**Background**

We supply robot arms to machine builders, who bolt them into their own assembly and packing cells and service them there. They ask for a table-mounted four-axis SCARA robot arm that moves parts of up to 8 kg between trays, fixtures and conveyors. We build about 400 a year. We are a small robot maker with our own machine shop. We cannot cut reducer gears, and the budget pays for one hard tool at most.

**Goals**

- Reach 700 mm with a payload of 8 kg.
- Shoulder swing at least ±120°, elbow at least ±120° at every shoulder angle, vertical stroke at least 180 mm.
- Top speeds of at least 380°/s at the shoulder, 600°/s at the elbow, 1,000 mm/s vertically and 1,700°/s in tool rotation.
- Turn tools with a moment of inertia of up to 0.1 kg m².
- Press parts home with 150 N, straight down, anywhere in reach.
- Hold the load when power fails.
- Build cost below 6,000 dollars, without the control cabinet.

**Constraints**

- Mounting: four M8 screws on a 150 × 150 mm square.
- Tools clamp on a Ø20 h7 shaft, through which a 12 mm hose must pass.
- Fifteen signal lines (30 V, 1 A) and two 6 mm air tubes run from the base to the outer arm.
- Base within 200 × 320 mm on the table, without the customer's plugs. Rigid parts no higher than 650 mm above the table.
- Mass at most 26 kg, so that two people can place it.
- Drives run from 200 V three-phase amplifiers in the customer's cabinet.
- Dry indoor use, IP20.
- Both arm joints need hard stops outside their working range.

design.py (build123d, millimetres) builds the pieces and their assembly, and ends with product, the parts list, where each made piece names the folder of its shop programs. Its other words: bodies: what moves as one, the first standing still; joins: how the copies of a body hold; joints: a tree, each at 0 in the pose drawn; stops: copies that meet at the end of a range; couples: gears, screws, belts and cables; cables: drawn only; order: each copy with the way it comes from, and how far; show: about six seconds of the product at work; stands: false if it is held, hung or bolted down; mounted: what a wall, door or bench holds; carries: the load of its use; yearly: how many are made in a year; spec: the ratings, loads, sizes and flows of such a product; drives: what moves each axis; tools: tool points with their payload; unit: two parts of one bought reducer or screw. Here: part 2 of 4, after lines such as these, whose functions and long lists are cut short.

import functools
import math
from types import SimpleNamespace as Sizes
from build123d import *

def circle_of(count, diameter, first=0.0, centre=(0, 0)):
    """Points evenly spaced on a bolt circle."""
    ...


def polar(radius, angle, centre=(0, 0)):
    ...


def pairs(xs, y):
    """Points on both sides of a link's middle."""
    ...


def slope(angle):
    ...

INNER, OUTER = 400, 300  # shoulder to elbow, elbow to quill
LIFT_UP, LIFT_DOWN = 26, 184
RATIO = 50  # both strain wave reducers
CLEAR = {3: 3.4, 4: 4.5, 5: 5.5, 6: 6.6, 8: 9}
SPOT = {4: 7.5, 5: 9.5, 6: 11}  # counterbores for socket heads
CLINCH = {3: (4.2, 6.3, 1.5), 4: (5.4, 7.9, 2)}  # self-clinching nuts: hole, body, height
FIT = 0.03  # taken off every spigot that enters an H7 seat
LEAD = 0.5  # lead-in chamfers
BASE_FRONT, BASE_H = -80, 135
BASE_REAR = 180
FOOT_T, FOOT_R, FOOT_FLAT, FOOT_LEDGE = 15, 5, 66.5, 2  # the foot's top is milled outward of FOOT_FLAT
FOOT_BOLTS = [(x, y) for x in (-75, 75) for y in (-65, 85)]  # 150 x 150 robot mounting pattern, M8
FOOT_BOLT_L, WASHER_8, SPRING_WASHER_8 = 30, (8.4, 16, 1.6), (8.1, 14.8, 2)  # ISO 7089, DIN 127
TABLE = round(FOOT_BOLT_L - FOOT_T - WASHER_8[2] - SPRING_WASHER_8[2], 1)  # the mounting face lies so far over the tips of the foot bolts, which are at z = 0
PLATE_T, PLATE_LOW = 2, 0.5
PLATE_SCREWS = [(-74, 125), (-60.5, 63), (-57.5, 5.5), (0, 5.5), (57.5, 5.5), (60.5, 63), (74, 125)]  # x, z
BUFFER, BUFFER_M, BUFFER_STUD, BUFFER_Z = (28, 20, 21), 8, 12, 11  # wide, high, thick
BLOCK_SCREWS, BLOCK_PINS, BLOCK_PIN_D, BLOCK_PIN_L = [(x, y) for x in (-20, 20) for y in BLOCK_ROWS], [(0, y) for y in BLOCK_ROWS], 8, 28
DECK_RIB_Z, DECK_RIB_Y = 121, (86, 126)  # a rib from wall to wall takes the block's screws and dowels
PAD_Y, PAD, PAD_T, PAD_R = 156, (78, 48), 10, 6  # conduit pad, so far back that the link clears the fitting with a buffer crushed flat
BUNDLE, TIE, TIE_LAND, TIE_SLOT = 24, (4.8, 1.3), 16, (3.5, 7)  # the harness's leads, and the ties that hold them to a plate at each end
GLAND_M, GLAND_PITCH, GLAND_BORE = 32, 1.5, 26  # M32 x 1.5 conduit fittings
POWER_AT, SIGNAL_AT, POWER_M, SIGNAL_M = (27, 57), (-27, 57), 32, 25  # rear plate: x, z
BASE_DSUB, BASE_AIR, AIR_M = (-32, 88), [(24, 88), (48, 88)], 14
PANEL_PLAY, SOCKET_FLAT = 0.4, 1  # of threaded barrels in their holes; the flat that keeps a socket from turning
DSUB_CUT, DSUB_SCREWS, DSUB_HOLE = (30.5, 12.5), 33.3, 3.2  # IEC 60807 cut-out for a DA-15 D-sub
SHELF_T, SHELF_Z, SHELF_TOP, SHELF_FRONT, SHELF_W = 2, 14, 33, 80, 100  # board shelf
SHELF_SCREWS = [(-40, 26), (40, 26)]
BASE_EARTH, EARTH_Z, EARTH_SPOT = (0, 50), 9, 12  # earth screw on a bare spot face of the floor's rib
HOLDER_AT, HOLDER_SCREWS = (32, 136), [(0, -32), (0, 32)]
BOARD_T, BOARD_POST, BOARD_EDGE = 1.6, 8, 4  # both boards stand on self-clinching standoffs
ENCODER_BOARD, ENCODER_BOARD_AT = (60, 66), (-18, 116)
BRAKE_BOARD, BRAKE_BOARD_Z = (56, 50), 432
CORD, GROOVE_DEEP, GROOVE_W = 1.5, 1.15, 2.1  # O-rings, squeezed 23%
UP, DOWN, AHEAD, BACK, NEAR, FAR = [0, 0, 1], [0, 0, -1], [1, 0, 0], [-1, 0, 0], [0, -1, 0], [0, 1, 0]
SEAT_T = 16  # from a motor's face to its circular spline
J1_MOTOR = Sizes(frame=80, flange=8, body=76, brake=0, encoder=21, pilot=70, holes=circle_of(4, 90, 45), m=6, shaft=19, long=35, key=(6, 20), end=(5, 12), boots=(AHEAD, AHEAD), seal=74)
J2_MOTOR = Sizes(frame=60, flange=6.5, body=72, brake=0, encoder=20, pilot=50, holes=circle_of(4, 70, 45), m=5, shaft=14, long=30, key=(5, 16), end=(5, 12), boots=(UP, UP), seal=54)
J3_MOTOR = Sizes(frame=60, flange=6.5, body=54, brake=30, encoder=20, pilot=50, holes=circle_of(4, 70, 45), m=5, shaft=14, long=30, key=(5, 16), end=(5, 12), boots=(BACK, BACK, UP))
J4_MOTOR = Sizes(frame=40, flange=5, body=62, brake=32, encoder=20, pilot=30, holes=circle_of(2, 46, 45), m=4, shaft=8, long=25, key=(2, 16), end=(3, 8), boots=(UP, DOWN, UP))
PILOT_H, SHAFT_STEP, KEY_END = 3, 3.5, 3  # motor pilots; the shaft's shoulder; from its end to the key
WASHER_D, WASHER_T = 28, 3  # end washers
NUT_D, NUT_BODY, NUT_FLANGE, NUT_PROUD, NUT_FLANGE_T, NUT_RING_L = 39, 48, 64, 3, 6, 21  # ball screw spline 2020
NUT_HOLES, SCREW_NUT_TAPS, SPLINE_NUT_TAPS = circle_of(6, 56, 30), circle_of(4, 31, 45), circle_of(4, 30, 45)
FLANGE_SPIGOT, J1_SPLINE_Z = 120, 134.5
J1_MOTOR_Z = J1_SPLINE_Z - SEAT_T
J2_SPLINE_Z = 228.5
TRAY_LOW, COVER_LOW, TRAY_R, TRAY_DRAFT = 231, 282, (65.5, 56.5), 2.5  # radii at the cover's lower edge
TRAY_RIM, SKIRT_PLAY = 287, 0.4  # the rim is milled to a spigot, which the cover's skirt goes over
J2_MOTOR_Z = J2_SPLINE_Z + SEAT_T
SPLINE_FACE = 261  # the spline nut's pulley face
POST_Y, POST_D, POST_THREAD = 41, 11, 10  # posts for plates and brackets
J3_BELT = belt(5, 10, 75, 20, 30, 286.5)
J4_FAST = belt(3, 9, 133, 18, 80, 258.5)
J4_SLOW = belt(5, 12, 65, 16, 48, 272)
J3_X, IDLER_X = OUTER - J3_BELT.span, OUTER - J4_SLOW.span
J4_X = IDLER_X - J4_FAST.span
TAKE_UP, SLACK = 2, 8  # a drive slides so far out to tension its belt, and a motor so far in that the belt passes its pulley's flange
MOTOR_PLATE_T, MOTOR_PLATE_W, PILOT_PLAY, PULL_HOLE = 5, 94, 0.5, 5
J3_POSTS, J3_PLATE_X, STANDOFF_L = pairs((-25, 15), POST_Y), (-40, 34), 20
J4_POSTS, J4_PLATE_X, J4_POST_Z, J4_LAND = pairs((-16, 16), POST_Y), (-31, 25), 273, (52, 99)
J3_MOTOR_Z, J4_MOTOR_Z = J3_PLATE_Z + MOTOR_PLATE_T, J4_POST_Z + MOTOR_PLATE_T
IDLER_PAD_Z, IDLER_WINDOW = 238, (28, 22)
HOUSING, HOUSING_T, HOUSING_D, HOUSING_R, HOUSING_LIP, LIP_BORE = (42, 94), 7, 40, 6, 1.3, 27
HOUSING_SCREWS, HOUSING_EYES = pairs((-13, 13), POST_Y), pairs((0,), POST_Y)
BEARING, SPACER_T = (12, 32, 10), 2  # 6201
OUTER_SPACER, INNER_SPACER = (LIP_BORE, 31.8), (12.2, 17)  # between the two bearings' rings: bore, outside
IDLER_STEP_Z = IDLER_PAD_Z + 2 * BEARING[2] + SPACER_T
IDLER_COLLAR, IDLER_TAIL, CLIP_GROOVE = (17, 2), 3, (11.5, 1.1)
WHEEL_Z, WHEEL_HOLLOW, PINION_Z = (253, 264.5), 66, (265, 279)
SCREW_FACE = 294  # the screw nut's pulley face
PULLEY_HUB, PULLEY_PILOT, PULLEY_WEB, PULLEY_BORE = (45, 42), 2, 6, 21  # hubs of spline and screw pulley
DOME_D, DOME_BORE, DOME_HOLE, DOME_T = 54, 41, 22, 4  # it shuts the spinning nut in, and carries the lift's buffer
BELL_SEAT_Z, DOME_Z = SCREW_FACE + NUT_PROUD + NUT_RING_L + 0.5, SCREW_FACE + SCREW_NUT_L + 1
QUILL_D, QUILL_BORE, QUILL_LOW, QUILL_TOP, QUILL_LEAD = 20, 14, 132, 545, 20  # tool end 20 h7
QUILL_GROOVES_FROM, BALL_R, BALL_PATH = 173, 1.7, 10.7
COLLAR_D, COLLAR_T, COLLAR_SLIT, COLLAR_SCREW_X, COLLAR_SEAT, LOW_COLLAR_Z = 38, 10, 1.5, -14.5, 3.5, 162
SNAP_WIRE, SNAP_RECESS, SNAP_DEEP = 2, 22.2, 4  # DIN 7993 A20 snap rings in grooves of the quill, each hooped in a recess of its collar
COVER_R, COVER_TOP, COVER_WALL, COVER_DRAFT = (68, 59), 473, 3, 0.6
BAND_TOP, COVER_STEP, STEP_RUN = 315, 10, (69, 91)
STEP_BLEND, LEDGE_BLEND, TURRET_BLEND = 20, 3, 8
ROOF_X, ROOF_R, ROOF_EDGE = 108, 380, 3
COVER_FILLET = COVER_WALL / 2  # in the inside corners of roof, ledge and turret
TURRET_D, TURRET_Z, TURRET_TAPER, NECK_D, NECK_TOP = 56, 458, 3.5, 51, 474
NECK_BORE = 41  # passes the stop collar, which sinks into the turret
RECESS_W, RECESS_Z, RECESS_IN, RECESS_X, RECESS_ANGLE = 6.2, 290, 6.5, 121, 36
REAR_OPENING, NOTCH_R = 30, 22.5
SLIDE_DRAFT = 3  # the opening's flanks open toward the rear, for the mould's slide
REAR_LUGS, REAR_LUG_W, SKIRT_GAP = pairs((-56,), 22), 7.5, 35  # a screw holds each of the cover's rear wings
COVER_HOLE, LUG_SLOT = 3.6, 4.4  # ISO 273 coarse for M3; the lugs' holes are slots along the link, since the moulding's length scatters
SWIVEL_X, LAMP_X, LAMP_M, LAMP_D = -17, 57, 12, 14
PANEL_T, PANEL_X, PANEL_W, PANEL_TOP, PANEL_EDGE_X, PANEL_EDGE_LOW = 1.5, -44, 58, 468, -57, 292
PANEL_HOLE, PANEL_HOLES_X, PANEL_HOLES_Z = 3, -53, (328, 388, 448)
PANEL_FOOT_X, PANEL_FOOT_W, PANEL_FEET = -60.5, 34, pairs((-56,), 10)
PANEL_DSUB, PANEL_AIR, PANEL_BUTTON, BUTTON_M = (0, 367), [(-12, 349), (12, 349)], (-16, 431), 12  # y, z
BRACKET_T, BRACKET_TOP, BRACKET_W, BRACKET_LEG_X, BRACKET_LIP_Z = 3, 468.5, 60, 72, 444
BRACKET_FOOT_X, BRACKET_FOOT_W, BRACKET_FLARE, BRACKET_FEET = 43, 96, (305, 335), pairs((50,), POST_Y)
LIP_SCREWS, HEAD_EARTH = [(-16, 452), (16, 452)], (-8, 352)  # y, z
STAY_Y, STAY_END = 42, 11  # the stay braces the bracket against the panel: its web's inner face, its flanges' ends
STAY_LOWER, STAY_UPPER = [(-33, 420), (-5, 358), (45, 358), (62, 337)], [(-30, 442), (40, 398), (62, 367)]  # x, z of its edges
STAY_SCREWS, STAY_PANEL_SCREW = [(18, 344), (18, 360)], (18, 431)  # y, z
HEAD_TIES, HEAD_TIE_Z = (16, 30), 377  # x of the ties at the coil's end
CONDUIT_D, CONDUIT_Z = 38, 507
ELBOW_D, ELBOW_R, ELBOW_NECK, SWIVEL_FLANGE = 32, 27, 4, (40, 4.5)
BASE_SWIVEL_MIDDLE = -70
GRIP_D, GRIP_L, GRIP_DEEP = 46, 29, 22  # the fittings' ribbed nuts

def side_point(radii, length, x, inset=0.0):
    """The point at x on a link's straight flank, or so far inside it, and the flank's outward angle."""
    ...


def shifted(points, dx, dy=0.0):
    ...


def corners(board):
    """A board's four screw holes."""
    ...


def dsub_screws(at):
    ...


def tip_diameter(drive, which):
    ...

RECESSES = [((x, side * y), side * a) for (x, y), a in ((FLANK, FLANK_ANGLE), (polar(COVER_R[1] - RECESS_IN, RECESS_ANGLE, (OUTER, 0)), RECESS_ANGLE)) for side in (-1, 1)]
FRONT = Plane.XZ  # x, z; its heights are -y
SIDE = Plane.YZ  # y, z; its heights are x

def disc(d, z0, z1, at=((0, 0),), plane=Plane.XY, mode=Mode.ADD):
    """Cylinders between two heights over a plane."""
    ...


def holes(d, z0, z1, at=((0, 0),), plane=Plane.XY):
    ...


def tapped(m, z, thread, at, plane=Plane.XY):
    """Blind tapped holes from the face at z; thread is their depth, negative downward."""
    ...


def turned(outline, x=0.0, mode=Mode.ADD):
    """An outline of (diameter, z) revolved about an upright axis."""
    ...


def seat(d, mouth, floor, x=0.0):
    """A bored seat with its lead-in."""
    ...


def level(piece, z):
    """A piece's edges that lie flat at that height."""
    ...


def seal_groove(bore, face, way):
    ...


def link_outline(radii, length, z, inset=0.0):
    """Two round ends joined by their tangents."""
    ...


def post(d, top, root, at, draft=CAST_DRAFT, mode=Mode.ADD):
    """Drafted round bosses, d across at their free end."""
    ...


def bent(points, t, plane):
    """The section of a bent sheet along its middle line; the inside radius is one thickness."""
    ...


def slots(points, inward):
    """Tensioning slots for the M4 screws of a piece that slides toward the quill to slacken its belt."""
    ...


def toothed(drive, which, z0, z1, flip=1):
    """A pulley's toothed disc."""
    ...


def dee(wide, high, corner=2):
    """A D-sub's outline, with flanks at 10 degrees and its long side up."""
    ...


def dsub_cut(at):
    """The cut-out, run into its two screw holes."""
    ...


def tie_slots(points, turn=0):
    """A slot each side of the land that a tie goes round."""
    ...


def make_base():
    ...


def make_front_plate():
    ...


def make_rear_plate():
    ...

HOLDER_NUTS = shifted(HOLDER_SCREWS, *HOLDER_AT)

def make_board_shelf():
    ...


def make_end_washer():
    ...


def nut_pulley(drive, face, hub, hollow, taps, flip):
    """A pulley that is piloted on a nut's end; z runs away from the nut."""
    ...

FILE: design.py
def make_screw_pulley():
    return nut_pulley(J3_BELT, SCREW_FACE, PULLEY_HUB[1], NUT_D, SCREW_NUT_TAPS, -1)


WEB_Z = IDLER_STEP_Z + IDLER_COLLAR[1]


def make_double_pulley():
    with BuildPart() as pulley:
        toothed(J4_FAST, 1, *WHEEL_Z)
        disc(WASHER_D, WHEEL_Z[1], PINION_Z[0])  # the slow belt runs between this collar and the end washer
        toothed(J4_SLOW, 0, *PINION_Z)
        holes(WHEEL_HOLLOW, WHEEL_Z[0], WEB_Z)
        holes(BEARING[0], WEB_Z, PINION_Z[1])
    return pulley.part


IDLER_TOP, IDLER_THREAD = PINION_Z[1] - 0.5, 11
IDLER_JOURNAL, IDLER_PIN = BEARING[0] + 0.01, BEARING[0] - 0.01  # k6 in the bearings, g6 in the pulley


def make_idler_shaft():
    journal, pin, low, clip = IDLER_JOURNAL, IDLER_PIN, IDLER_PAD_Z - IDLER_TAIL, IDLER_PAD_Z - CLIP_GROOVE[1]
    with BuildPart() as shaft:
        turned([(0, low), (journal - 2 * LEAD, low), (journal, low + LEAD), (journal, clip), (CLIP_GROOVE[0], clip), (CLIP_GROOVE[0], IDLER_PAD_Z), (journal, IDLER_PAD_Z),
                (journal, IDLER_STEP_Z), (IDLER_COLLAR[0], IDLER_STEP_Z), (IDLER_COLLAR[0], WEB_Z), (pin, WEB_Z), (pin, IDLER_TOP - LEAD), (pin - 2 * LEAD, IDLER_TOP), (0, IDLER_TOP)])
        tapped(5, IDLER_TOP, -IDLER_THREAD, [(0, 0)])
    return shaft.part


def bearing_spacer(bore, outside):
    with BuildPart() as spacer:
        disc(outside, 0, SPACER_T)
        holes(bore, 0, SPACER_T)
    return spacer.part


def make_outer_spacer():
    return bearing_spacer(*OUTER_SPACER)


def make_inner_spacer():
    return bearing_spacer(*INNER_SPACER)


def make_idler_housing():
    deep = IDLER_STEP_Z - IDLER_PAD_Z
    with BuildPart() as housing:
        with BuildSketch():
            RectangleRounded(*HOUSING, HOUSING_R)
        extrude(amount=HOUSING_T)
        disc(HOUSING_D, HOUSING_T, deep + HOUSING_LIP)
        seat(BEARING[1], 0, deep)
        holes(LIP_BORE, deep, deep + HOUSING_LIP)
        extrude(slots(HOUSING_SCREWS, TAKE_UP), HOUSING_T, mode=Mode.SUBTRACT)
        holes(PULL_HOLE, 0, HOUSING_T, HOUSING_EYES)  # for the tension gauge
    return housing.part


def motor_plate_outline(motor, ends, posts):
    """A sliding plate, with an eye for the tension gauge between each two slots."""
    with BuildSketch() as plate:
        with Locations((sum(ends) / 2, 0)):
            RectangleRounded(ends[1] - ends[0], MOTOR_PLATE_W, 3)
        Circle((motor.pilot + PILOT_PLAY) / 2, mode=Mode.SUBTRACT)
        add(slots(posts, SLACK), mode=Mode.SUBTRACT)
        with Locations(*pairs(((posts[0][0] + posts[-1][0] + TAKE_UP - SLACK) / 2,), POST_Y)):
            Circle(PULL_HOLE / 2, mode=Mode.SUBTRACT)
    return plate.sketch


def motor_plate(motor, ends, posts):
    with BuildPart() as plate:
        extrude(motor_plate_outline(motor, ends, posts), MOTOR_PLATE_T)
        holes(motor.m, 0, MOTOR_PLATE_T, motor.holes)
    return plate.part


def make_j3_motor_plate():
    return motor_plate(J3_MOTOR, J3_PLATE_X, J3_POSTS)


def make_j4_motor_plate():
    return motor_plate(J4_MOTOR, J4_PLATE_X, J4_POSTS)


def make_stop_collar():
    screw = [(COLLAR_SCREW_X, COLLAR_T / 2)]
    with BuildPart() as collar:
        turned([(QUILL_D, 0), (COLLAR_D - 2 * LEAD, 0), (COLLAR_D, LEAD), (COLLAR_D, COLLAR_T - LEAD), (COLLAR_D - 2 * LEAD, COLLAR_T), (QUILL_D, COLLAR_T)])
        holes(SNAP_RECESS, COLLAR_T - SNAP_DEEP, COLLAR_T)
        Box(COLLAR_D, COLLAR_SLIT, COLLAR_T, align=(Align.MAX, Align.CENTER, Align.MIN), mode=Mode.SUBTRACT)
        with BuildSketch(FRONT.offset(-COLLAR_SEAT)):
            SlotCenterPoint((-COLLAR_D / 2, COLLAR_T / 2), screw[0], SPOT[4])
        extrude(amount=-COLLAR_D, mode=Mode.SUBTRACT)  # pocket of the screw's head, between two cheeks
        holes(CLEAR[4], -COLLAR_SEAT, 0, screw, FRONT)
        holes(4, 0, COLLAR_D, screw, FRONT)
    return collar.part


# ================================================================ Cover, panel and bracket

def cover_body(inset):
    """The cover's skin, or with an inset the room inside it."""
    top, band = COVER_TOP - inset, BAND_TOP - inset
    step = COVER_STEP + inset
    (x1, y1), angle = side_point(COVER_R, OUTER, STEP_RUN[1] - inset / 5, step)
    full = [side_point(COVER_R, OUTER, x, inset)[0] for x in (STEP_RUN[0] - inset / 5, -80)]
    nose = [polar(COVER_R[1] - step, a, (OUTER, 0)) for a in (angle, 0, -angle)]
    with BuildPart() as narrow:
        with BuildSketch(Plane.XY.offset(band)) as plan:
            with BuildLine():
                Polyline(nose[0], (x1, y1), *full, *[(x, -y) for x, y in full[::-1]], (x1, -y1), nose[2])
                ThreePointArc(*nose)
            make_face()
            for x, radius in ((x1, STEP_BLEND + inset), (full[0][0], STEP_BLEND - inset)):
                fillet(plan.vertices().filter_by(lambda v: abs(v.X - x) < 0.01), radius)
        extrude(amount=top - band + 1, dir=(0, 0, 1), taper=COVER_DRAFT)
        with Locations((OUTER / 2, 0, band)):
            Box(2 * OUTER, OUTER, band, align=(Align.CENTER, Align.CENTER, Align.MAX))
        ledge = narrow.faces().filter_by(Plane.XY).sort_by(Axis.Z)[1]
        fillet(ledge.inner_wires()[0].edges(), LEDGE_BLEND + inset)
    with BuildPart() as body:
        extrude(link_outline(COVER_R, OUTER, COVER_LOW, inset), top - COVER_LOW + 1, dir=(0, 0, 1), taper=COVER_DRAFT)
        add(narrow.part, mode=Mode.INTERSECT)
        with BuildSketch(FRONT):
            with BuildLine():
                roof = CenterArc((ROOF_X, COVER_TOP - ROOF_R), ROOF_R - inset, 90, -50)
                Polyline(roof @ 1, ((roof @ 1).X, 0), (-100, 0), (-100, top), roof @ 0)
            make_face()
        extrude(amount=100, both=True, mode=Mode.INTERSECT)
        crown = [f for f in body.faces() if f.normal_at().Z > 0.5 and f.center().Z > band + 2 * LEDGE_BLEND]
        fillet([e for f in crown for e in f.edges() if abs(e.center().Y) > 1 or abs(e.center().X - ROOF_X) > 1], COVER_FILLET if inset else ROOF_EDGE)
        root, neck, mouth = COVER_TOP - 95, TURRET_Z - inset, NECK_D - 2 * inset - 0.3
        lip = [(mouth, NECK_TOP - inset), (NECK_BORE, NECK_TOP - inset), (NECK_BORE - 0.2, NECK_TOP)] if inset else [(mouth, NECK_TOP)]
        turned([(0, root), (TURRET_D - 2 * inset + 2 * (neck - root) * slope(TURRET_TAPER), root), (TURRET_D - 2 * inset, neck), (NECK_D - 2 * inset + 0.3, neck),
                *lip, (0, NECK_TOP)], OUTER)
        joint = body.edges().filter_by(GeomType.BSPLINE).filter_by(lambda e: all(math.hypot((e @ t).X - OUTER, (e @ t).Y) < TURRET_D / 2 + 5 for t in (0, 0.5, 1)))
        fillet(joint, TURRET_BLEND + inset)
        if inset:
            for z in (band, neck, NECK_TOP - inset):  # under the ledge and the turret's two steps; the fillet runs on from the foremost edge
                fillet(max(level(body, z), key=lambda e: e.bounding_box().max.X), COVER_FILLET)
    return body.part


def recesses(places, width, z0, z1):
    """Upright slots at cover screws, open outward."""
    with BuildPart() as cut:
        for at, way in places:
            with BuildSketch(Plane.XY.offset(z0)):
                SlotCenterPoint(polar(6, way, at), at, width)
            extrude(amount=z1 - z0, taper=-COVER_DRAFT)
    return cut.part


def rear_gap(half, rear, front):
    """The plan of a gap in the cover's rear, which is half wide to each side where it passes the wall."""
    wall = -math.sqrt(COVER_R[0] ** 2 - half ** 2)
    flank = [(x, half + (wall - x) * slope(SLIDE_DRAFT)) for x in (front, rear)]
    with BuildSketch() as gap:
        Polygon(*flank, *[(x, -y) for x, y in flank[::-1]], align=None)
    return gap.sketch


def cover_opening():
    """The open rear, with the notch for the swivel and the gap in the skirt."""
    with BuildPart() as opening:
        with BuildSketch(Plane.XY.offset(RECESS_Z)):
            add(rear_gap(REAR_OPENING, -COVER_R[0] - 1, PANEL_X))
            SlotCenterPoint((PANEL_X + 5, 0), (SWIVEL_X, 0), 2 * NOTCH_R)
        extrude(amount=NECK_TOP - RECESS_Z + 1, taper=-COVER_DRAFT)
        with BuildSketch(Plane.XY.offset(COVER_LOW)):
            add(rear_gap(SKIRT_GAP / 2, -COVER_R[0] - 1, PANEL_FOOT_X))
        extrude(amount=RECESS_Z - COVER_LOW, taper=-COVER_DRAFT)
    return opening.part


@functools.cache
def cover_skin():
    """The outside with its recesses and openings."""
    with BuildPart() as skin:
        add(cover_body(0))
        add(recesses(RECESSES, RECESS_W, RECESS_Z, BAND_TOP + LEDGE_BLEND), mode=Mode.SUBTRACT)
        add(cover_opening(), mode=Mode.SUBTRACT)
        post(LAMP_D + 3, COVER_TOP - COVER_WALL - 1, COVER_TOP + 1, [(LAMP_X, 0)], mode=Mode.SUBTRACT)
    return skin.part


@functools.cache
def cover_room():
    with BuildPart() as room:
        add(cover_body(COVER_WALL))
        add(recesses(RECESSES, RECESS_W + 4, TRAY_RIM, BAND_TOP), mode=Mode.SUBTRACT)
        add(recesses([(p, 180) for p in shifted(REAR_LUGS, (LUG_SLOT - COVER_HOLE) / 2)], REAR_LUG_W, TRAY_RIM, RECESS_Z), mode=Mode.SUBTRACT)
        post(COVER_HOLE, RECESS_Z, TRAY_RIM, [p for p, _ in RECESSES], COVER_DRAFT)
        with BuildSketch(Plane.XY.offset(RECESS_Z)):
            with Locations(*REAR_LUGS):
                SlotOverall(LUG_SLOT, COVER_HOLE)
        extrude(amount=TRAY_RIM - RECESS_Z, taper=-COVER_DRAFT)
    return room.part


def make_cover():
    with BuildPart() as cover:
        add(cover_skin())
        add(cover_room(), mode=Mode.SUBTRACT)
    return cover.part


def make_user_panel():
    x, y, z = PANEL_X + PANEL_T / 2, (PANEL_W - PANEL_T) / 2, TRAY_RIM + PANEL_T / 2
    with BuildPart() as panel:
        extrude(bent([(PANEL_EDGE_X, -y), (x, -y), (x, y), (PANEL_EDGE_X, y)], PANEL_T, Plane.XY.offset(PANEL_EDGE_LOW)), PANEL_TOP - PANEL_EDGE_LOW, dir=(0, 0, 1))
        extrude(bent([(PANEL_FOOT_X, z), (x, z), (x, PANEL_EDGE_LOW)], PANEL_T, FRONT), PANEL_FOOT_W / 2, both=True)
        holes(CLEAR[4], TRAY_RIM, TRAY_RIM + PANEL_T, PANEL_FEET)
        holes(PANEL_HOLE, -PANEL_W, PANEL_W, [(PANEL_HOLES_X, z) for z in PANEL_HOLES_Z], FRONT)
        for d, at in ((CLEAR[4], LIP_SCREWS + [STAY_PANEL_SCREW]), (AIR_M + PANEL_PLAY, PANEL_AIR), (BUTTON_M + PANEL_PLAY, [PANEL_BUTTON])):
            holes(d, PANEL_X, PANEL_X + PANEL_T, at, SIDE)
        extrude(SIDE.offset(PANEL_X) * dsub_cut(PANEL_DSUB), PANEL_T, dir=AHEAD, mode=Mode.SUBTRACT)
    return panel.part


BRAKE_BOARD_HOLES = shifted(corners(BRAKE_BOARD), 0, BRAKE_BOARD_Z)


def make_harness_bracket():
    half, lip = BRACKET_T / 2, PANEL_X + PANEL_T
    top, leg, foot = BRACKET_TOP - half, BRACKET_LEG_X - half, TRAY_RIM + half
    with BuildPart() as bracket:
        extrude(bent([(lip + half, BRACKET_LIP_Z), (lip + half, top), (leg, top), (leg, foot), (BRACKET_FOOT_X, foot)], BRACKET_T, FRONT), BRACKET_FOOT_W / 2, both=True)
        with BuildSketch(SIDE):
            flank = [(BRACKET_FOOT_W / 2, TRAY_RIM), (BRACKET_FOOT_W / 2, BRACKET_FLARE[0]), (BRACKET_W / 2, BRACKET_FLARE[1]), (BRACKET_W / 2, BRACKET_TOP)]
            Polygon(*flank, *[(-y, z) for y, z in flank[::-1]], align=None)
        extrude(amount=100, both=True, mode=Mode.INTERSECT)
        holes(GLAND_M + PANEL_PLAY, top - half, top + half, [(SWIVEL_X, 0)])
        holes(LAMP_M + PANEL_PLAY, top - half, top + half, [(LAMP_X, 0)])
        holes(CLEAR[4], foot - half, foot + half, BRACKET_FEET)
        holes(CLINCH[4][0], lip, lip + BRACKET_T, LIP_SCREWS, SIDE)
        holes(CLINCH[4][0], leg - half, leg + half, [HEAD_EARTH] + STAY_SCREWS, SIDE)
        holes(CLINCH[3][0], leg - half, leg + half, BRAKE_BOARD_HOLES, SIDE)
    return bracket.part


def stay_outline(rear, front):
    """The stay seen from the side, between two ends that lie beyond its bends."""
    with BuildSketch() as outline:
        lower, upper = ([(rear, edge[0][1]), *edge, (front, edge[-1][1])] for edge in (STAY_LOWER, STAY_UPPER))
        Polygon(*lower, *upper[::-1], align=None)
        add(tie_slots([(x, HEAD_TIE_Z) for x in HEAD_TIES], 90), mode=Mode.SUBTRACT)
    return outline.sketch


def make_harness_stay():
    half = BRACKET_T / 2
    rear, web, front = PANEL_X + PANEL_T + half, STAY_Y + half, BRACKET_LEG_X + half
    with BuildPart() as stay:
        extrude(bent([(rear, STAY_END), (rear, web), (front, web), (front, STAY_END)], BRACKET_T, Plane.XY), BRACKET_TOP, dir=UP)
        extrude(FRONT * stay_outline(rear - BRACKET_T, front + BRACKET_T), 100, both=True, mode=Mode.INTERSECT)
        holes(CLEAR[4], front - half, front + half, STAY_SCREWS, SIDE)
        holes(CLINCH[4][0], rear - half, rear + half, [STAY_PANEL_SCREW], SIDE)
    return stay.part


def circuit_board(size):
    with BuildPart() as board:
        with BuildSketch():
            Rectangle(*size)
        extrude(amount=BOARD_T)
        holes(3.2, 0, BOARD_T, corners(size))
    return board.part


def make_encoder_board():
    return circuit_board(ENCODER_BOARD)


def make_brake_board():
    return circuit_board(BRAKE_BOARD)


# ================================================================ Bought pieces

def hexagon(across, z0, z1, mode=Mode.ADD):
    with BuildSketch(Plane.XY.offset(z0)) as section:
        RegularPolygon(across / 2, 6, major_radius=False, rotation=30)
    extrude(section.sketch, z1 - z0, mode=mode)


HEADS = {3: (5.5, 2.5), 4: (7, 3), 5: (8.5, 4), 6: (10, 5), 8: (13, 6)}  # ISO 4762: head, key


@functools.cache
def make_cap_screw(m, length):
    head, key = HEADS[m]
    with BuildPart() as screw:
        turned([(0, -length), (m - 0.8, -length), (m, 0.4 - length), (m, 0), (head, 0), (head, 0.9 * m), (head - 0.2 * m, m), (0, m)])
        hexagon(key, 0.45 * m, m, Mode.SUBTRACT)
    return screw.part


@functools.cache
def make_button_screw(m, length):
    head, high = 1.9 * m, 0.55 * m  # ISO 7380
    with BuildPart() as screw:
        with BuildSketch(Plane.XZ):
            with BuildLine():
                Polyline((0.4 * m, high), (0, high), (0, -length), (m / 2 - 0.4, -length), (m / 2, 0.4 - length), (m / 2, 0), (head / 2, 0), (head / 2, 0.3))
                RadiusArc((head / 2, 0.3), (0.4 * m, high), -1.1 * m)
            make_face()
        revolve(axis=Axis.Z)
        hexagon(HEADS[m][1] - 0.5, 0.2 * m, high, Mode.SUBTRACT)
    return screw.part


def make_set_screw(m, length):
    with BuildPart() as screw:
        disc(m, -length, 0)
        hexagon(m / 2, -length / 2, 0, Mode.SUBTRACT)
    return screw.part


def make_ring(bore, outside, high):
    """A washer, bearing ring or buffer ring."""
    with BuildPart() as ring:
        disc(outside, 0, high)
        holes(bore, 0, high)
    return ring.part


def make_spring_washer():
    with BuildPart() as washer:
        add(make_ring(*SPRING_WASHER_8))
        Box(SPRING_WASHER_8[1], 0.8, SPRING_WASHER_8[2], align=(Align.MIN, Align.CENTER, Align.MIN), mode=Mode.SUBTRACT)
    return washer.part


def make_o_ring(bore):
    with BuildPart() as ring:
        Torus((bore + CORD) / 2, CORD / 2)
    return ring.part


def make_lock_nut(m, across, high):
    with BuildPart() as nut:
        hexagon(across, 0, high)
        holes(m, 0, high)
    return nut.part


def make_clinch_nut(m):
    shank, body, high = CLINCH[m]
    with BuildPart() as nut:
        turned([(m, -0.9), (shank, -0.9), (shank, 0), (body, 0), (body, high), (m, high)])
    return nut.part


def make_standoff(m, across, length, stud, deep):
    with BuildPart() as standoff:
        hexagon(across, 0, length)
        disc(m, -stud, 0)
        holes(m, length - deep, length)
    return standoff.part


def make_circlip():
    with BuildPart() as clip:  # DIN 471, 12 x 1
        disc(15, 0, 1)
        disc(3.4, 0, 1, [(-3.3, -6.6), (3.3, -6.6)])
        holes(CLIP_GROOVE[0], 0, 1)
        holes(1.7, 0, 1, [(-3.3, -6.7), (3.3, -6.7)])
        Box(3, 10, 2, align=(Align.CENTER, Align.MAX, Align.CENTER), mode=Mode.SUBTRACT)
    return clip.part


def make_snap_ring():
    with BuildPart() as ring:
        Torus(QUILL_D / 2, SNAP_WIRE / 2, major_angle=337)
    return ring.part


def make_dowel(d, length):
    with BuildPart() as pin:  # ISO 2338
        turned([(0, 0), (0.8 * d, 0), (d, 0.1 * d), (d, length - 0.1 * d), (0.8 * d, length), (0, length)])
    return pin.part


def make_cable_tie(t):
    """Drawn round the leads, which lie on its axis, and the land of a plate t thick on their +y side."""
    (wide, thick), r = TIE, BUNDLE / 2
    corner = (TIE_LAND / 2, r + t)
    x, y = polar(r, math.degrees(math.atan2(corner[1], corner[0]) - math.acos(r / math.hypot(*corner))))
    with BuildSketch() as held:
        with BuildLine():
            Polyline((x, y), corner, (-corner[0], corner[1]), (-x, y))
            ThreePointArc((-x, y), (0, -r), (x, y))
        make_face()
    with BuildPart() as tie:
        with BuildSketch():
            offset(held.sketch, thick)
            add(held.sketch, mode=Mode.SUBTRACT)
        extrude(amount=wide / 2, both=True)
        with Locations((0, r + t, 0)):
            Box(8, 5.6, 7.9, align=(Align.CENTER, Align.MIN, Align.CENTER))  # the ratchet head
    return tie.part


def key_prism(motor, extra=0.0, mode=Mode.ADD):
    """A DIN 6885 A key on the motor shaft's +x side."""
    wide, long = motor.key
    with BuildSketch(SIDE.offset(motor.shaft / 2 - 0.6 * wide)) as section:
        with Locations((0, KEY_END - motor.long + long / 2)):
            SlotOverall(long, wide, rotation=90)
    extrude(section.sketch, wide + extra, mode=mode)


def key_top(motor):
    return motor.shaft / 2 + 0.4 * motor.key[0]


def keyed_bore(motor, z0, z1):
    holes(motor.shaft, z0, z1)
    with Locations((0, 0, z0)):
        Box(key_top(motor) + 0.3, motor.key[0], z1 - z0, align=(Align.MIN, Align.CENTER, Align.MIN), mode=Mode.SUBTRACT)


def make_key(motor):
    with BuildPart() as key:
        key_prism(motor)
    return key.part


SOCKET, SOCKET_H, PLUG_H, BOOT_END = 14, 4, 9, 17
LATCH_W, LATCH_T, LATCH_GAP, BARB = 6, 1, 0.4, 0.5


def motor_sockets(motor):
    """Where the plugs sit: z out of the socket, x along the lead."""
    half, rear = motor.frame / 2 + SOCKET_H, motor.body + motor.brake
    places = {"power": ((0, half, motor.body - 12), (0, 1, 0)), "encoder": ((0, -half, rear + motor.encoder / 2), (0, -1, 0))}
    if motor.brake:
        places["brake"] = ((half, 0, motor.body + motor.brake / 2), (1, 0, 0))
    return {name: Plane(at, x_dir=boot, z_dir=out) for (name, (at, out)), boot in zip(places.items(), motor.boots)}


def plug_nose(kind, plane, mode):
    """The keyed part of a plug, or its room in the socket. No kind enters another's socket."""
    with BuildSketch(plane) as nose:
        if kind == "power":
            Polygon((-5, -5), (5, -5), (5, 2.5), (2.5, 5), (-5, 5), align=None)
        elif kind == "encoder":
            Polygon((-3.5, -5.8), (3.5, -5.8), (3.5, 4), (1.7, 5.8), (-3.5, 5.8), align=None)
        else:
            Circle(5.5)
            with Locations((-5.5, 0)):
                Rectangle(2, 11, mode=Mode.SUBTRACT)
        if mode == Mode.ADD:
            offset(amount=-0.04)
    extrude(nose.sketch, -3, dir=plane.z_dir, mode=mode)

def motor_section(motor, z0, z1, socket):
    """A length of a servo motor's square body, fluted at the corners for its screws, with its socket."""
    place = motor_sockets(motor)[socket]
    with BuildSketch(Plane.XY.offset(z0)) as section:
        RectangleRounded(motor.frame, motor.frame, motor.frame / 8)
        for angle in range(45, 360, 90):
            SlotCenterPoint(polar(motor.frame, angle), polar(math.hypot(*motor.holes[0]), angle), HEADS[motor.m][0] + 1, mode=Mode.SUBTRACT)
    extrude(section.sketch, z1 - z0, dir=(0, 0, 1))
    with Locations(place):
        Box(SOCKET, SOCKET, SOCKET_H, align=(Align.CENTER, Align.CENTER, Align.MAX))
    with Locations(place.location * Location((-SOCKET / 2, 0, -2.5))):
        Box(2 * BARB + 0.2, LATCH_W + 1, 2.2, mode=Mode.SUBTRACT)  # notch for the plug's latch
    plug_nose(socket, place, Mode.SUBTRACT)


def rotor_outline(motor, gap=0.0):
    """Journals, magnet drum, brake disc and encoder disc."""
    journal, drum, rear = motor.shaft + 4 + gap, 0.5 * motor.frame + 8 * gap, motor.body + motor.brake
    steps = [(drum, motor.flange + 10, motor.body - 12)] + [(0.7 * motor.frame + 8 * gap, rear - 12, rear - 8)] * bool(motor.brake) + [(0.6 * motor.frame + 8 * gap, rear + 6, rear + 8)]
    outline = [(0, -SHAFT_STEP), (journal, -SHAFT_STEP)]
    for d, z0, z1 in steps:
        outline += [(journal, z0 - gap), (d, z0 - gap), (d, z1 + gap), (journal, z1 + gap)]
    return outline[:-1] + [(0, outline[-1][1])]


def make_motor_case(motor):
    with BuildPart() as case:
        with BuildSketch():
            RectangleRounded(motor.frame, motor.frame, motor.frame / 10)
        extrude(amount=motor.flange)
        motor_section(motor, motor.flange, motor.body, "power")
        turned([(0, 0), (motor.pilot - FIT, 0), (motor.pilot - FIT, LEAD - PILOT_H), (motor.pilot - FIT - 2 * LEAD, -PILOT_H), (0, -PILOT_H)])
        holes(CLEAR[motor.m], 0, motor.flange, motor.holes)
        turned(rotor_outline(motor, 0.08), mode=Mode.SUBTRACT)
    return case.part


def make_motor_brake(motor):
    with BuildPart() as brake:
        motor_section(motor, motor.body, motor.body + motor.brake, "brake")
        turned(rotor_outline(motor, 0.08), mode=Mode.SUBTRACT)
    return brake.part


def make_motor_encoder(motor):
    rear = motor.body + motor.brake
    with BuildPart() as encoder:
        motor_section(motor, rear, rear + motor.encoder, "encoder")
        turned(rotor_outline(motor, 0.08), mode=Mode.SUBTRACT)
    return encoder.part


def make_motor_rotor(motor):
    shaft, tip = motor.shaft - 0.01, -motor.long
    with BuildPart() as rotor:
        turned(rotor_outline(motor))
        turned([(0, tip), (shaft - 2 * LEAD, tip), (shaft, tip + LEAD), (shaft, -SHAFT_STEP), (0, -SHAFT_STEP)])
        key_prism(motor, 1, Mode.SUBTRACT)
        holes(motor.end[0], tip, tip + motor.end[1])
    return rotor.part


def make_motor_plug(kind):
    with BuildPart() as plug:
        Box(SOCKET, SOCKET, PLUG_H, align=(Align.CENTER, Align.CENTER, Align.MIN))
        fillet(plug.edges().filter_by(Axis.Z), 2)
        disc(PLUG_H - 1, 0, BOOT_END, [(0, PLUG_H / 2)], SIDE)
        plug_nose(kind, Plane.XY, Mode.ADD)
        with BuildSketch(FRONT):
            wall, inner, outer = -SOCKET / 2, -SOCKET / 2 - LATCH_GAP, -SOCKET / 2 - LATCH_GAP - LATCH_T
            Polygon((wall, PLUG_H), (outer, PLUG_H), (outer, -3.4), (inner, -3.4), (wall + BARB, -1.8), (wall + BARB, -1.45), (inner, -1.45), (inner, PLUG_H - 1.5), (wall, PLUG_H - 1.5), align=None)
        extrude(amount=LATCH_W / 2, both=True)
    return plug.part


def gear_top(gear):
    return gear.spline_w + gear.ring_w + gear.flange_t


def major_axis(gear):
    """Of the wave generator's ellipse."""
    return gear.teeth - 1 + gear.teeth / RATIO


def make_circular_spline(gear):
    d, bore = gear.spline - FIT, major_axis(gear) + 1.2
    with BuildPart() as spline:
        turned([(bore, 0), (d - 2 * LEAD, 0), (d, LEAD), (d, gear.spline_w), (bore, gear.spline_w)])
        holes(CLEAR[gear.m], 0, gear.spline_w, gear.spline_holes)
        seal_groove(gear.seals[0], 0, 1)
    return spline.part


def raceway(gear, gap):
    """The ring of crossed rollers, as a ridge on the inner ring."""
    d, middle, half = 2 * gear.race + 2 * gap, gear.spline_w + gear.ring_w / 2, gear.roller + gap
    return [(d, middle - half), (d + 2 * half, middle), (d, middle + half)]


def make_inner_ring(gear):
    low, top, bore = gear.spline_w, gear.spline_w + gear.ring_w - 1, gear.teeth + 4
    with BuildPart() as ring:
        turned([(bore, low), (2 * gear.race, low), *raceway(gear, 0), (2 * gear.race, top), (bore, top)])
        holes(gear.m, low, low + 13, gear.spline_holes)
    return ring.part


def make_outer_ring(gear):
    low, top, bore, d = gear.spline_w + 0.5, gear.spline_w + gear.ring_w, 2 * gear.race + 0.08, gear.outer - FIT
    with BuildPart() as ring:
        turned([(bore, low), (d, low), (d, top), (bore, top), *raceway(gear, 0.04)[::-1]])
        holes(gear.m, top - 14, top, gear.ring_holes)
    return ring.part


def make_flexspline(gear):
    brim, top, d, cup, bore = gear.spline_w + gear.ring_w, gear_top(gear), gear.outer - FIT, gear.teeth + 0.6, gear.teeth - 1
    mouth, w = major_axis(gear) + 0.1, gear.spline_w
    with BuildPart() as hat:
        turned([(mouth, 0.5), (mouth + 1, 0.5), (mouth + 1, w), (cup, brim), (d, brim), (d, top - LEAD), (d - 2 * LEAD, top), (gear.hat, top), (gear.hat, brim + 0.7),
                (bore, brim + 0.7), (mouth, w)])
        holes(CLEAR[gear.m], brim, top, gear.ring_holes)
        seal_groove(gear.seals[1], top, -1)
    return hat.part


def hub_end(motor):
    """Where the end washer bears, in the reducer's heights."""
    return motor.long - SEAT_T + 0.5


def make_wave_generator(gear, motor):
    d, cam, low, top, w = major_axis(gear), 0.72 * gear.teeth, SHAFT_STEP - SEAT_T, hub_end(motor), gear.spline_w
    with BuildPart() as generator:
        turned([(0, low), (gear.hub, low), (gear.hub, w / 3), (cam - 6, w / 3), (cam - 6, 1), (d, 1), (d, w - 0.5), (cam - 6, w - 0.5), (cam - 6, 2 * w / 3),
                (gear.hub, 2 * w / 3), (gear.hub, top), (0, top)])
        for z0, z1 in ((1, 2.5), (w - 2, w - 0.5)):  # between the rings of its thin ball bearing
            turned([(cam + 4, z0), (d - 4, z0), (d - 4, z1), (cam + 4, z1)], mode=Mode.SUBTRACT)
        seat(motor.shaft, low, top)
        keyed_bore(motor, low, top)
    return generator.part


def ball_rows(gap):
    """The two ball rows of a nut's support bearing."""
    d = NUT_D - FIT + 2 * gap
    return [p for z in (NUT_PROUD + 6, NUT_PROUD + 15) for p in ((d, z - 2 - gap), (d + 4 + 2 * gap, z), (d, z + 2 + gap))]


def make_nut_ring():
    top, d, bore, back = NUT_PROUD + NUT_RING_L, NUT_BODY - FIT, NUT_D - FIT + 0.08, NUT_PROUD + NUT_FLANGE_T
    with BuildPart() as ring:
        turned([(bore, NUT_PROUD), (NUT_FLANGE, NUT_PROUD), (NUT_FLANGE, back), (d, back), (d, top - LEAD), (d - 2 * LEAD, top), (bore, top), *ball_rows(0.04)[::-1]])
        holes(CLEAR[4], NUT_PROUD, back, NUT_HOLES)
    return ring.part


SPLINE_GROOVES = circle_of(4, 2 * BALL_PATH + 0.2, 45)
SNAP_ZS = (LOW_COLLAR_Z + SNAP_DEEP - SNAP_WIRE / 2, QUILL_TOP - SNAP_DEEP + SNAP_WIRE / 2)


def make_quill_nut(length, taps, splined):
    d, bore = NUT_D - FIT, QUILL_D + 0.06
    with BuildPart() as nut:
        turned([(bore, LEAD), (bore + 2 * LEAD, 0), (d - 2 * LEAD, 0), (d, LEAD), *ball_rows(0), (d, length), (bore + 2 * LEAD, length), (bore, length - LEAD)])
        holes(4, 0, 9, taps)
        if splined:
            disc(2.94, 10, length - 4, SPLINE_GROOVES)  # the rows of balls
    return nut.part


def make_quill():
    length, start = QUILL_TOP - QUILL_LOW, QUILL_GROOVES_FROM - QUILL_LOW
    with BuildPart() as turn:
        with BuildLine():
            path = Helix(QUILL_LEAD, QUILL_LEAD, BALL_PATH)
        with BuildSketch(Plane.XZ):
            with Locations((BALL_PATH, 0)):
                Circle(BALL_R)
        sweep(path=path, is_frenet=True)
    with BuildPart() as quill:
        turned([(QUILL_BORE, 0), (QUILL_D - 2 * LEAD, 0), (QUILL_D, LEAD), (QUILL_D, length - LEAD), (QUILL_D - 2 * LEAD, length), (QUILL_BORE, length)])
        for k in range(math.ceil((length - start) / QUILL_LEAD)):
            with Locations(Location((0, 0, start + 2 + k * QUILL_LEAD), (0, 0, 100))):
                add(turn.part, mode=Mode.SUBTRACT)
        holes(3, start, length, SPLINE_GROOVES)
        with Locations(*[(0, 0, z - QUILL_LOW) for z in SNAP_ZS]):
            Torus(QUILL_D / 2, SNAP_WIRE / 2, mode=Mode.SUBTRACT)
        with Locations((0, QUILL_D / 2, 15)):
            Box(QUILL_D, 2, 10, mode=Mode.SUBTRACT)  # flat for the tool's set screw
    return quill.part


def motor_pulley_sizes(drive):
    """Half the toothed face, the flanges' thickness and diameter, the hub's diameter and the set screw's height and thread."""
    half, flange = drive.width / 2 + 0.7, 0.3 * drive.pitch
    return half, flange, round(tip_diameter(drive, 0) + 5), {5: 26, 3: 18}[drive.pitch], half + flange + 4, {5: 4, 3: 3}[drive.pitch]


def make_motor_pulley(drive, motor, motor_z):
    """Its hub reaches up to the shaft's shoulder, where the end screw draws it."""
    half, flange, rim, hub, screw_z, m = motor_pulley_sizes(drive)
    top = motor_z - SHAFT_STEP - drive.z
    with BuildPart() as pulley:
        toothed(drive, 0, -half, half)
        disc(rim, -half - flange, -half)
        disc(rim, half, half + flange)
        disc(hub, half + flange, top)
        keyed_bore(motor, -half - flange, top)
        holes(m, 0, hub, [(0, screw_z)], SIDE)
    return pulley.part


def belt_point(drive, s, out):
    """The point that lies s along the belt, clockwise from the small pulley's top, and so far outside its pitch line."""
    (r1, r2), a = drive.radii, drive.lean
    run, wrap = drive.span * math.cos(a), r2 * (math.pi - 2 * a)
    if s < run:
        return (r1 + out) * math.sin(a) + s * math.cos(a), (r1 + out) * math.cos(a) - s * math.sin(a)
    if s < run + wrap:
        return polar(r2 + out, math.degrees(math.pi / 2 - a - (s - run) / r2), (drive.span, 0))
    if s < 2 * run + wrap:
        s -= run + wrap
        return drive.span + (r2 + out) * math.sin(a) - s * math.cos(a), -(r2 + out) * math.cos(a) - s * math.sin(a)
    return polar(r1 + out, math.degrees(a - math.pi / 2 - (s - 2 * run - wrap) / r1))


def make_belt(drive):
    tooth = [(side * u, -drive.land - deep) for side in (-1, 1) for u, deep in drive.tooth[::side]]
    r1, r2 = (r + drive.back for r in drive.radii)
    angle = 90 - math.degrees(drive.lean)
    with BuildPart() as loop:
        with BuildSketch():
            with BuildLine():
                small = ThreePointArc(polar(r1, angle), (-r1, 0), polar(r1, -angle))
                large = ThreePointArc(polar(r2, -angle, (drive.span, 0)), (drive.span + r2, 0), polar(r2, angle, (drive.span, 0)))
                Line(small @ 1, large @ 0)
                Line(large @ 1, small @ 0)
            make_face()
            Polygon(*[belt_point(drive, (k + 0.5) * drive.pitch + u, out) for k in range(drive.teeth) for u, out in tooth][::-1], align=None, mode=Mode.SUBTRACT)
        extrude(amount=drive.width / 2, both=True)
    return loop.part


def make_buffer():
    """Screwed into the stop block until it lies level; the deck then keeps it from turning."""
    with BuildPart() as buffer:
        with BuildSketch():
            RectangleRounded(*BUFFER[:2], 2)
        extrude(amount=BUFFER[2])
        disc(BUFFER_M, -BUFFER_STUD, 0)
    return buffer.part


def ribbed_grip(plane, start):
    """The ribbed nut that takes the conduit's end."""
    with BuildPart() as grip:
        turned([(GLAND_BORE, 0), (GRIP_D - 7, 0), (GRIP_D - 1.5, 3), (GRIP_D - 1.5, GRIP_L - 2), (GRIP_D - 4, GRIP_L), (CONDUIT_D + 0.6, GRIP_L),
                (CONDUIT_D + 0.6, GRIP_L - GRIP_DEEP), (GLAND_BORE, GRIP_L - GRIP_DEEP)])
        disc(4, 4, GRIP_L - 3, circle_of(12, GRIP_D - 4))
    return grip.part.moved(plane.offset(start).location)


FITTING_NECK, GLAND_L = 7, 9


def swivel_spigot(gap, ring_top):
    d, low = GLAND_BORE + 2.4 + 2 * gap, -1.5 - gap
    return [(0, low), (d, low), (d, 0.6 - gap), (d + 4, 0.6 - gap), (d + 4, ring_top), (d, ring_top), (d, SWIVEL_FLANGE[1] + 0.2), (0, SWIVEL_FLANGE[1] + 0.2)]


def swivel_stop(radius, angle, z):
    with Locations(Location((*polar(radius, angle), z), (0, 0, angle))):
        Box(3, 2, 1.6)


def make_conduit_fitting():
    with BuildPart() as fitting:
        disc(GLAND_M, -GLAND_L, 0)
        hexagon(41, 0, SWIVEL_FLANGE[1])
        turned(swivel_spigot(0.1, 3.5), mode=Mode.SUBTRACT)
        holes(GLAND_BORE, -GLAND_L, 0)
        swivel_stop(GLAND_M / 2, BASE_SWIVEL_MIDDLE, 2.9)
    return fitting.part


def make_conduit_nut():
    """The turning half of the fitting."""
    with BuildPart() as nut:
        turned(swivel_spigot(0, 2))
        swivel_stop(GLAND_M / 2 - 1.5, 180, 2.6)
        disc(ELBOW_D, SWIVEL_FLANGE[1] + 0.2, FITTING_NECK)
        add(ribbed_grip(Plane.XY, FITTING_NECK))
        holes(GLAND_BORE, -GLAND_L, FITTING_NECK)
    return nut.part


def make_swivel_base():
    with BuildPart() as swivel:
        disc(GLAND_M, -GLAND_L, 0)
        disc(SWIVEL_FLANGE[0], 0, SWIVEL_FLANGE[1])
        turned(swivel_spigot(0.1, 3.5), mode=Mode.SUBTRACT)
        holes(GLAND_BORE, -GLAND_L, 0)
        swivel_stop(GLAND_M / 2, 0, 2.9)
    return swivel.part


def make_conduit_elbow():
    level = CONDUIT_Z - BRACKET_TOP
    with BuildPart() as elbow:
        with BuildLine(Plane.XZ) as path:
            FilletPolyline((0, SWIVEL_FLANGE[1] + 0.2), (0, level), (-ELBOW_R - ELBOW_NECK, level), radius=ELBOW_R)
        with BuildSketch(Plane.XY.offset(SWIVEL_FLANGE[1] + 0.2)):
            Circle(ELBOW_D / 2)
            Circle(GLAND_BORE / 2, mode=Mode.SUBTRACT)
        sweep(path=path.wire())
        turned(swivel_spigot(0, 2))
        swivel_stop(GLAND_M / 2 - 1.5, 180, 2.6)
        holes(GLAND_BORE, -GLAND_L, SWIVEL_FLANGE[1] + 0.2)
        add(ribbed_grip(Plane((0, 0, level), z_dir=(-1, 0, 0)), ELBOW_R + ELBOW_NECK))
    return elbow.part


SOCKET_DEEP, UNION_DEEP, DSUB_DEEP, BUTTON_DEEP = 20, 16, 10, 18  # behind the panel's face; the D-sub's behind its flange
SOCKET_THREAD = 8
POWER_PINS = circle_of(14, 20, 0) + circle_of(8, 12, 22.5) + circle_of(2, 4)
SIGNAL_PINS = circle_of(12, 13, 15) + circle_of(6, 7) + [(0, 0)]


def make_panel_socket(m, pins):
    """Mounted from inside, so that it comes off the plate with its leads."""
    with BuildPart() as socket:
        turned([(0, -SOCKET_DEEP), (m - 5, -SOCKET_DEEP), (m - 5, -PLATE_T - 3), (m + 5, -PLATE_T - 3), (m + 5, -PLATE_T), (m, -PLATE_T), (m, SOCKET_THREAD),
                (m - 3, SOCKET_THREAD), (m - 3, 16), (m - 7, 16), (m - 7, 5), (0, 5)])
        with Locations((0, m / 2, -PLATE_T)):
            Box(m, 2 * SOCKET_FLAT, 16, align=(Align.CENTER, Align.CENTER, Align.MIN), mode=Mode.SUBTRACT)
        disc(1.5, 5, 13, pins)
        with Locations((0, 3.5 - m / 2, 10)):
            Box(2, 2, 10)  # key
    return socket.part


def make_air_union():
    with BuildPart() as union:
        hexagon(17, 0, 4)
        disc(AIR_M, -UNION_DEEP, 0)
        disc(12, 4, 9)
        holes(4, -UNION_DEEP, 9)
        holes(6.1, -UNION_DEEP, -5)
        holes(6.1, -2, 9)
    return union.part


def make_dsub():
    with BuildPart() as dsub:
        with BuildSketch():
            RectangleRounded(39, 12.5, 1)
        extrude(amount=-1)
        extrude(dee(27.5, 10.7).rotate(Axis.Z, 180), DSUB_DEEP, dir=DOWN)
        extrude(dee(24.7, 7.9).rotate(Axis.Z, 180), 6, dir=UP)
        holes(1, 2, 6, [(2.74 * (k - 3.5), -1.4) for k in range(8)] + [(2.74 * (k - 3), 1.4) for k in range(7)])
        holes(DSUB_HOLE, -1, 0, dsub_screws((0, 0)))
    return dsub.part


BEZEL_H, LENS_D = 4.5, 11


def make_lamp_lens():
    with BuildPart() as lens:
        disc(LENS_D, 1, BEZEL_H + 2)
        fillet(lens.edges().sort_by(Axis.Z)[-1], 1.5)
        disc(LENS_D + 1.5, 1, 2.5)
    return lens.part


def make_lamp():
    with BuildPart() as lamp:
        disc(LAMP_D, 0, BEZEL_H)
        disc(LAMP_M, -BUTTON_DEEP, 0)
        add(make_lamp_lens(), mode=Mode.SUBTRACT)
    return lamp.part


BUTTON_TRAVEL = 1.5


def make_button_body():
    with BuildPart() as body:
        turned([(0, -BUTTON_DEEP), (BUTTON_M, -BUTTON_DEEP), (BUTTON_M, 0), (14, 0), (14, 1.5), (9.1, 1.5), (9.1, -3), (10.4, -3), (10.4, -4 - BUTTON_TRAVEL), (0, -4 - BUTTON_TRAVEL)])
    return body.part


def make_button():
    with BuildPart() as button:
        turned([(0, -4), (10.3, -4), (10.3, -3), (9, -3), (9, 1.8), (0, 1.8)])
    return button.part


CELL_D, CELL_L, CELL_X, CELL_Z = 14.5, 50.5, 8, 9  # ER14505, size AA


def make_battery_holder():
    with BuildPart() as holder:
        Box(34, 56, 12, align=(Align.CENTER, Align.CENTER, Align.MIN))
        Box(10, 72, 2, align=(Align.CENTER, Align.CENTER, Align.MIN))
        holes(CELL_D, -CELL_L / 2, CELL_L / 2, [(-CELL_X, CELL_Z), (CELL_X, CELL_Z)], FRONT)
        holes(CLEAR[3], 0, 2, HOLDER_SCREWS)
    return holder.part


def make_cell():
    with BuildPart() as cell:
        disc(CELL_D, 0, CELL_L - 1)
        disc(5, CELL_L - 1, CELL_L)
    return cell.part


TAG_T, TAG_L, EARTH_WASHER = 0.8, 14, (4.3, 8, 0.8)


def make_earth_washer():
    bore, outside, high = EARTH_WASHER
    with BuildPart() as washer:
        add(make_ring(bore, outside, high))
        with PolarLocations(outside / 2, 11):
            Box(2, 0.5, 2 * high, mode=Mode.SUBTRACT)
    return washer.part


def make_earth_tag():
    with BuildPart() as tag:
        disc(8, 0, TAG_T)
        Box(8, 4, TAG_T, align=(Align.MIN, Align.CENTER, Align.MIN))
        disc(4, 6, TAG_L, [(0, 2)], SIDE)
        holes(4.3, 0, TAG_T)
    return tag.part


# ================================================================ Places

def at(z, point=(0, 0), turn=0.0):
    return Location((*point, z), (0, 0, turn))


def under(z, point=(0, 0), turn=0.0):
    """Upside down."""
    return at(z, point, turn) * Rot(180, 0, 0)


def fixed(z, point=(0, 0), turn=0.0):
    """Over the mounting face, from the shoulder axis."""
    return at(TABLE + z, point, turn)


def fixed_under(z, point=(0, 0), turn=0.0):
    return under(TABLE + z, point, turn)


def head(z, point=(0, 0), turn=0.0):
    """Over the mounting face, from the elbow axis."""
    return fixed(z, (INNER + point[0], point[1]), turn)


def head_under(z, point=(0, 0)):
    return fixed_under(z, (INNER + point[0], point[1]))


def front_face(point, out=0.0):
    """On the front plate, z outward."""
    return fixed(0) * FRONT.offset(PLATE_T - BASE_FRONT + out).location * Location(point)


def rear_face(point, out=0.0):
    """On the rear plate, z outward."""
    return fixed(0) * Plane((point[0], BASE_REAR + PLATE_T + out, point[1]), x_dir=(1, 0, 0), z_dir=(0, 1, 0)).location


def facing_back(x, point):
    """On an upright face of the head that looks toward the shoulder, z outward."""
    return head(0) * Plane((x, *point), x_dir=(0, 1, 0), z_dir=(-1, 0, 0)).location


def facing_ahead(x, point):
    """On an upright face of the head that looks toward the quill, z outward."""
    return facing_back(x, point) * FLIP


FLIP = Rot(180, 0, 0)
J1_GEAR_AT, J2_GEAR_AT = fixed(J1_SPLINE_Z), head_under(J2_SPLINE_Z)
MOTORS = {"J1": (J1_MOTOR, fixed_under(J1_MOTOR_Z, turn=90)), "J2": (J2_MOTOR, head(J2_MOTOR_Z)),
          "J3": (J3_MOTOR, head(J3_MOTOR_Z, (J3_X, 0))), "J4": (J4_MOTOR, head(J4_MOTOR_Z, (J4_X, 0)))}
J1_AT, J2_AT, J3_AT, J4_AT = (place for _, place in MOTORS.values())
PLUGS = {f"{axis} {name}": place * socket.location for axis, (motor, place) in MOTORS.items() for name, socket in motor_sockets(motor).items()}
PLUG_NAMES = {"power": "Motor plug", "encoder": "Encoder plug", "brake": "Brake plug"}
PLUG_COPIES = {name: f"{piece}-{k}" for kind, piece in PLUG_NAMES.items() for k, name in enumerate((name for name in PLUGS if name.endswith(kind)), 1)}
J3_PULLEY_AT, J4_PULLEY_AT = head(J3_BELT.z, (J3_X, 0)), head(J4_FAST.z, (J4_X, 0))
J3_END_AT, J4_END_AT = (place * under(-sum(motor_pulley_sizes(drive)[:2])) for place, drive in ((J3_PULLEY_AT, J3_BELT), (J4_PULLEY_AT, J4_FAST)))
COLLARS = [head(LOW_COLLAR_Z + COLLAR_T, (OUTER, 0), -90) * Rot(180, 0, 0), head(QUILL_TOP - COLLAR_T, (OUTER, 0), -90)]  # each with its recess toward the quill's end
PAD_AT, HEAD_BUNDLE_Y = fixed(0, (0, PAD_Y)), STAY_Y - BUNDLE / 2
SPLINE_AT, SCREW_AT = head_under(SPLINE_FACE, (OUTER, 0)), head(SCREW_FACE, (OUTER, 0))
SHELF_FACE = SHELF_Z + SHELF_T
ENCODER_BOARD_PLACE = fixed(SHELF_Z + BOARD_POST, ENCODER_BOARD_AT)
BRAKE_BOARD_PLACE = facing_ahead(BRACKET_LEG_X - BRACKET_T + BOARD_POST, (0, BRAKE_BOARD_Z)) * Rot(0, 0, 180)
EARTHS = [place * at(EARTH_WASHER[2]) for place in (fixed(EARTH_Z, BASE_EARTH), facing_back(BRACKET_LEG_X - BRACKET_T, HEAD_EARTH))]  # of the tags
BEARING_ZS = (IDLER_PAD_Z, IDLER_STEP_Z - BEARING[2])
WASHER_4, WASHER_3 = (4.3, 9, 0.8), (3.2, 12, 1)  # ISO 7089; a penny washer
BUFFER_RING_T = QUILL_TOP - COLLAR_T - LIFT_DOWN - DOME_Z - DOME_T
SLOT_SCREWS = [(IDLER_PAD_Z + HOUSING_T, shifted(HOUSING_SCREWS, IDLER_X)), (J4_MOTOR_Z, shifted(J4_POSTS, J4_X)), (J3_MOTOR_Z, shifted(J3_POSTS, J3_X))]


def set_screw_at(drive, motor):
    return Plane((key_top(motor) + 4, 0, motor_pulley_sizes(drive)[4]), z_dir=(1, 0, 0)).location


if __name__ == "__main__":
    cap, button = make_cap_screw, make_button_screw
    end_washer, collar, nut_ring, key_5 = make_end_washer(), make_stop_collar(), make_nut_ring(), make_key(J2_MOTOR)
    washer_4, washer_8, buffer, union, dsub, cell = make_ring(*WASHER_4), make_ring(*WASHER_8), make_buffer(), make_air_union(), make_dsub(), make_cell()
    nut_32, nut_14, nut_12 = make_lock_nut(GLAND_M, 36, 4), make_lock_nut(AIR_M, 17, 4), make_lock_nut(LAMP_M, 15, 3)
    board_post, plate_post, jack_post = make_ring(3, CLINCH[3][0], BOARD_POST), make_standoff(4, 7, STANDOFF_L, 8, 10), make_standoff(3, 5, 4.5, 6, 4)
    clinch_3, clinch_4, nut_3, tag = make_clinch_nut(3), make_clinch_nut(4), make_lock_nut(3, 5.5, 2.4), make_earth_tag()
    bearing_inner, bearing_outer = make_ring(BEARING[0], 18.4, BEARING[2]), make_ring(18.5, BEARING[1], BEARING[2])
    plugs = {kind: make_motor_plug(kind) for kind in PLUG_NAMES}
    assembly = Compound(children=[
        fixed(0) * make_base(),  # Base-1
        *[fixed(FOOT_T, p) * washer_8 for p in FOOT_BOLTS],  # Foot washer
        *[fixed(FOOT_T + WASHER_8[2], p) * make_spring_washer() for p in FOOT_BOLTS],  # Foot spring washer
        *[fixed(FOOT_BOLT_L - TABLE, p) * cap(8, FOOT_BOLT_L) for p in FOOT_BOLTS],  # Foot bolt
        front_face((0, 0), -PLATE_T) * make_front_plate(),  # Front plate-1
        *[front_face(p) * button(4, 10) for p in PLATE_SCREWS],  # Front screw
        fixed(0) * FRONT.offset(-BASE_REAR - PLATE_T).location * make_rear_plate(),  # Rear plate-1
        *[rear_face(p) * button(4, 10) for p in PLATE_SCREWS],  # Rear screw
        rear_face(POWER_AT) * make_panel_socket(POWER_M, POWER_PINS),  # Power socket-1
        rear_face(POWER_AT) * nut_32,  # Lock nut M32-1
        rear_face(SIGNAL_AT) * make_panel_socket(SIGNAL_M, SIGNAL_PINS),  # Signal socket-1
        rear_face(SIGNAL_AT) * make_lock_nut(SIGNAL_M, 30, 3.5),  # Lock nut M25-1
        *[rear_face(p) * union for p in BASE_AIR],  # Air union
        *[rear_face(p, -PLATE_T - 4) * nut_14 for p in BASE_AIR],  # Union nut
        rear_face(BASE_DSUB, -PLATE_T) * dsub,  # User socket-1
        *[rear_face(p) * jack_post for p in dsub_screws(BASE_DSUB)],  # Jack post
        *[rear_face(p, -PLATE_T - 1) * FLIP * nut_3 for p in dsub_screws(BASE_DSUB)],  # Jack post nut
        fixed(0) * make_board_shelf(),  # Board shelf-1
        *[rear_face(p) * button(4, 6) for p in SHELF_SCREWS],  # Shelf screw
        *[rear_face(p, -PLATE_T - SHELF_T) * FLIP * clinch_4 for p in SHELF_SCREWS],  # Clinch nut M4
        *[fixed_under(SHELF_Z, p) * clinch_3 for p in HOLDER_NUTS],  # Clinch nut M3
        *[place * at(-EARTH_WASHER[2]) * make_earth_washer() for place in EARTHS],  # Earth washer
        *[place * tag for place in EARTHS],  # Earth tag
        *[place * at(TAG_T) * button(4, 8) for place in EARTHS],  # Earth screw
        *[ENCODER_BOARD_PLACE * at(-BOARD_POST, p) * board_post for p in corners(ENCODER_BOARD)],  # Board standoff
        ENCODER_BOARD_PLACE * make_encoder_board(),  # Encoder board-1
        *[ENCODER_BOARD_PLACE * at(BOARD_T, p) * button(3, 6) for p in corners(ENCODER_BOARD)],  # Board screw
        fixed(SHELF_FACE, HOLDER_AT) * make_battery_holder(),  # Battery holder-1
        *[fixed(SHELF_FACE + 2, p) * button(3, 6) for p in HOLDER_NUTS],  # Holder screw
        *[fixed(SHELF_FACE + CELL_Z, (HOLDER_AT[0] + x, HOLDER_AT[1] + CELL_L / 2)) * Rot(90, 0, 0) * cell for x in (-CELL_X, CELL_X)],  # Encoder cell
        *[fixed(DECK_RIB_Z, p) * make_dowel(BLOCK_PIN_D, BLOCK_PIN_L) for p in BLOCK_PINS],  # Block dowel
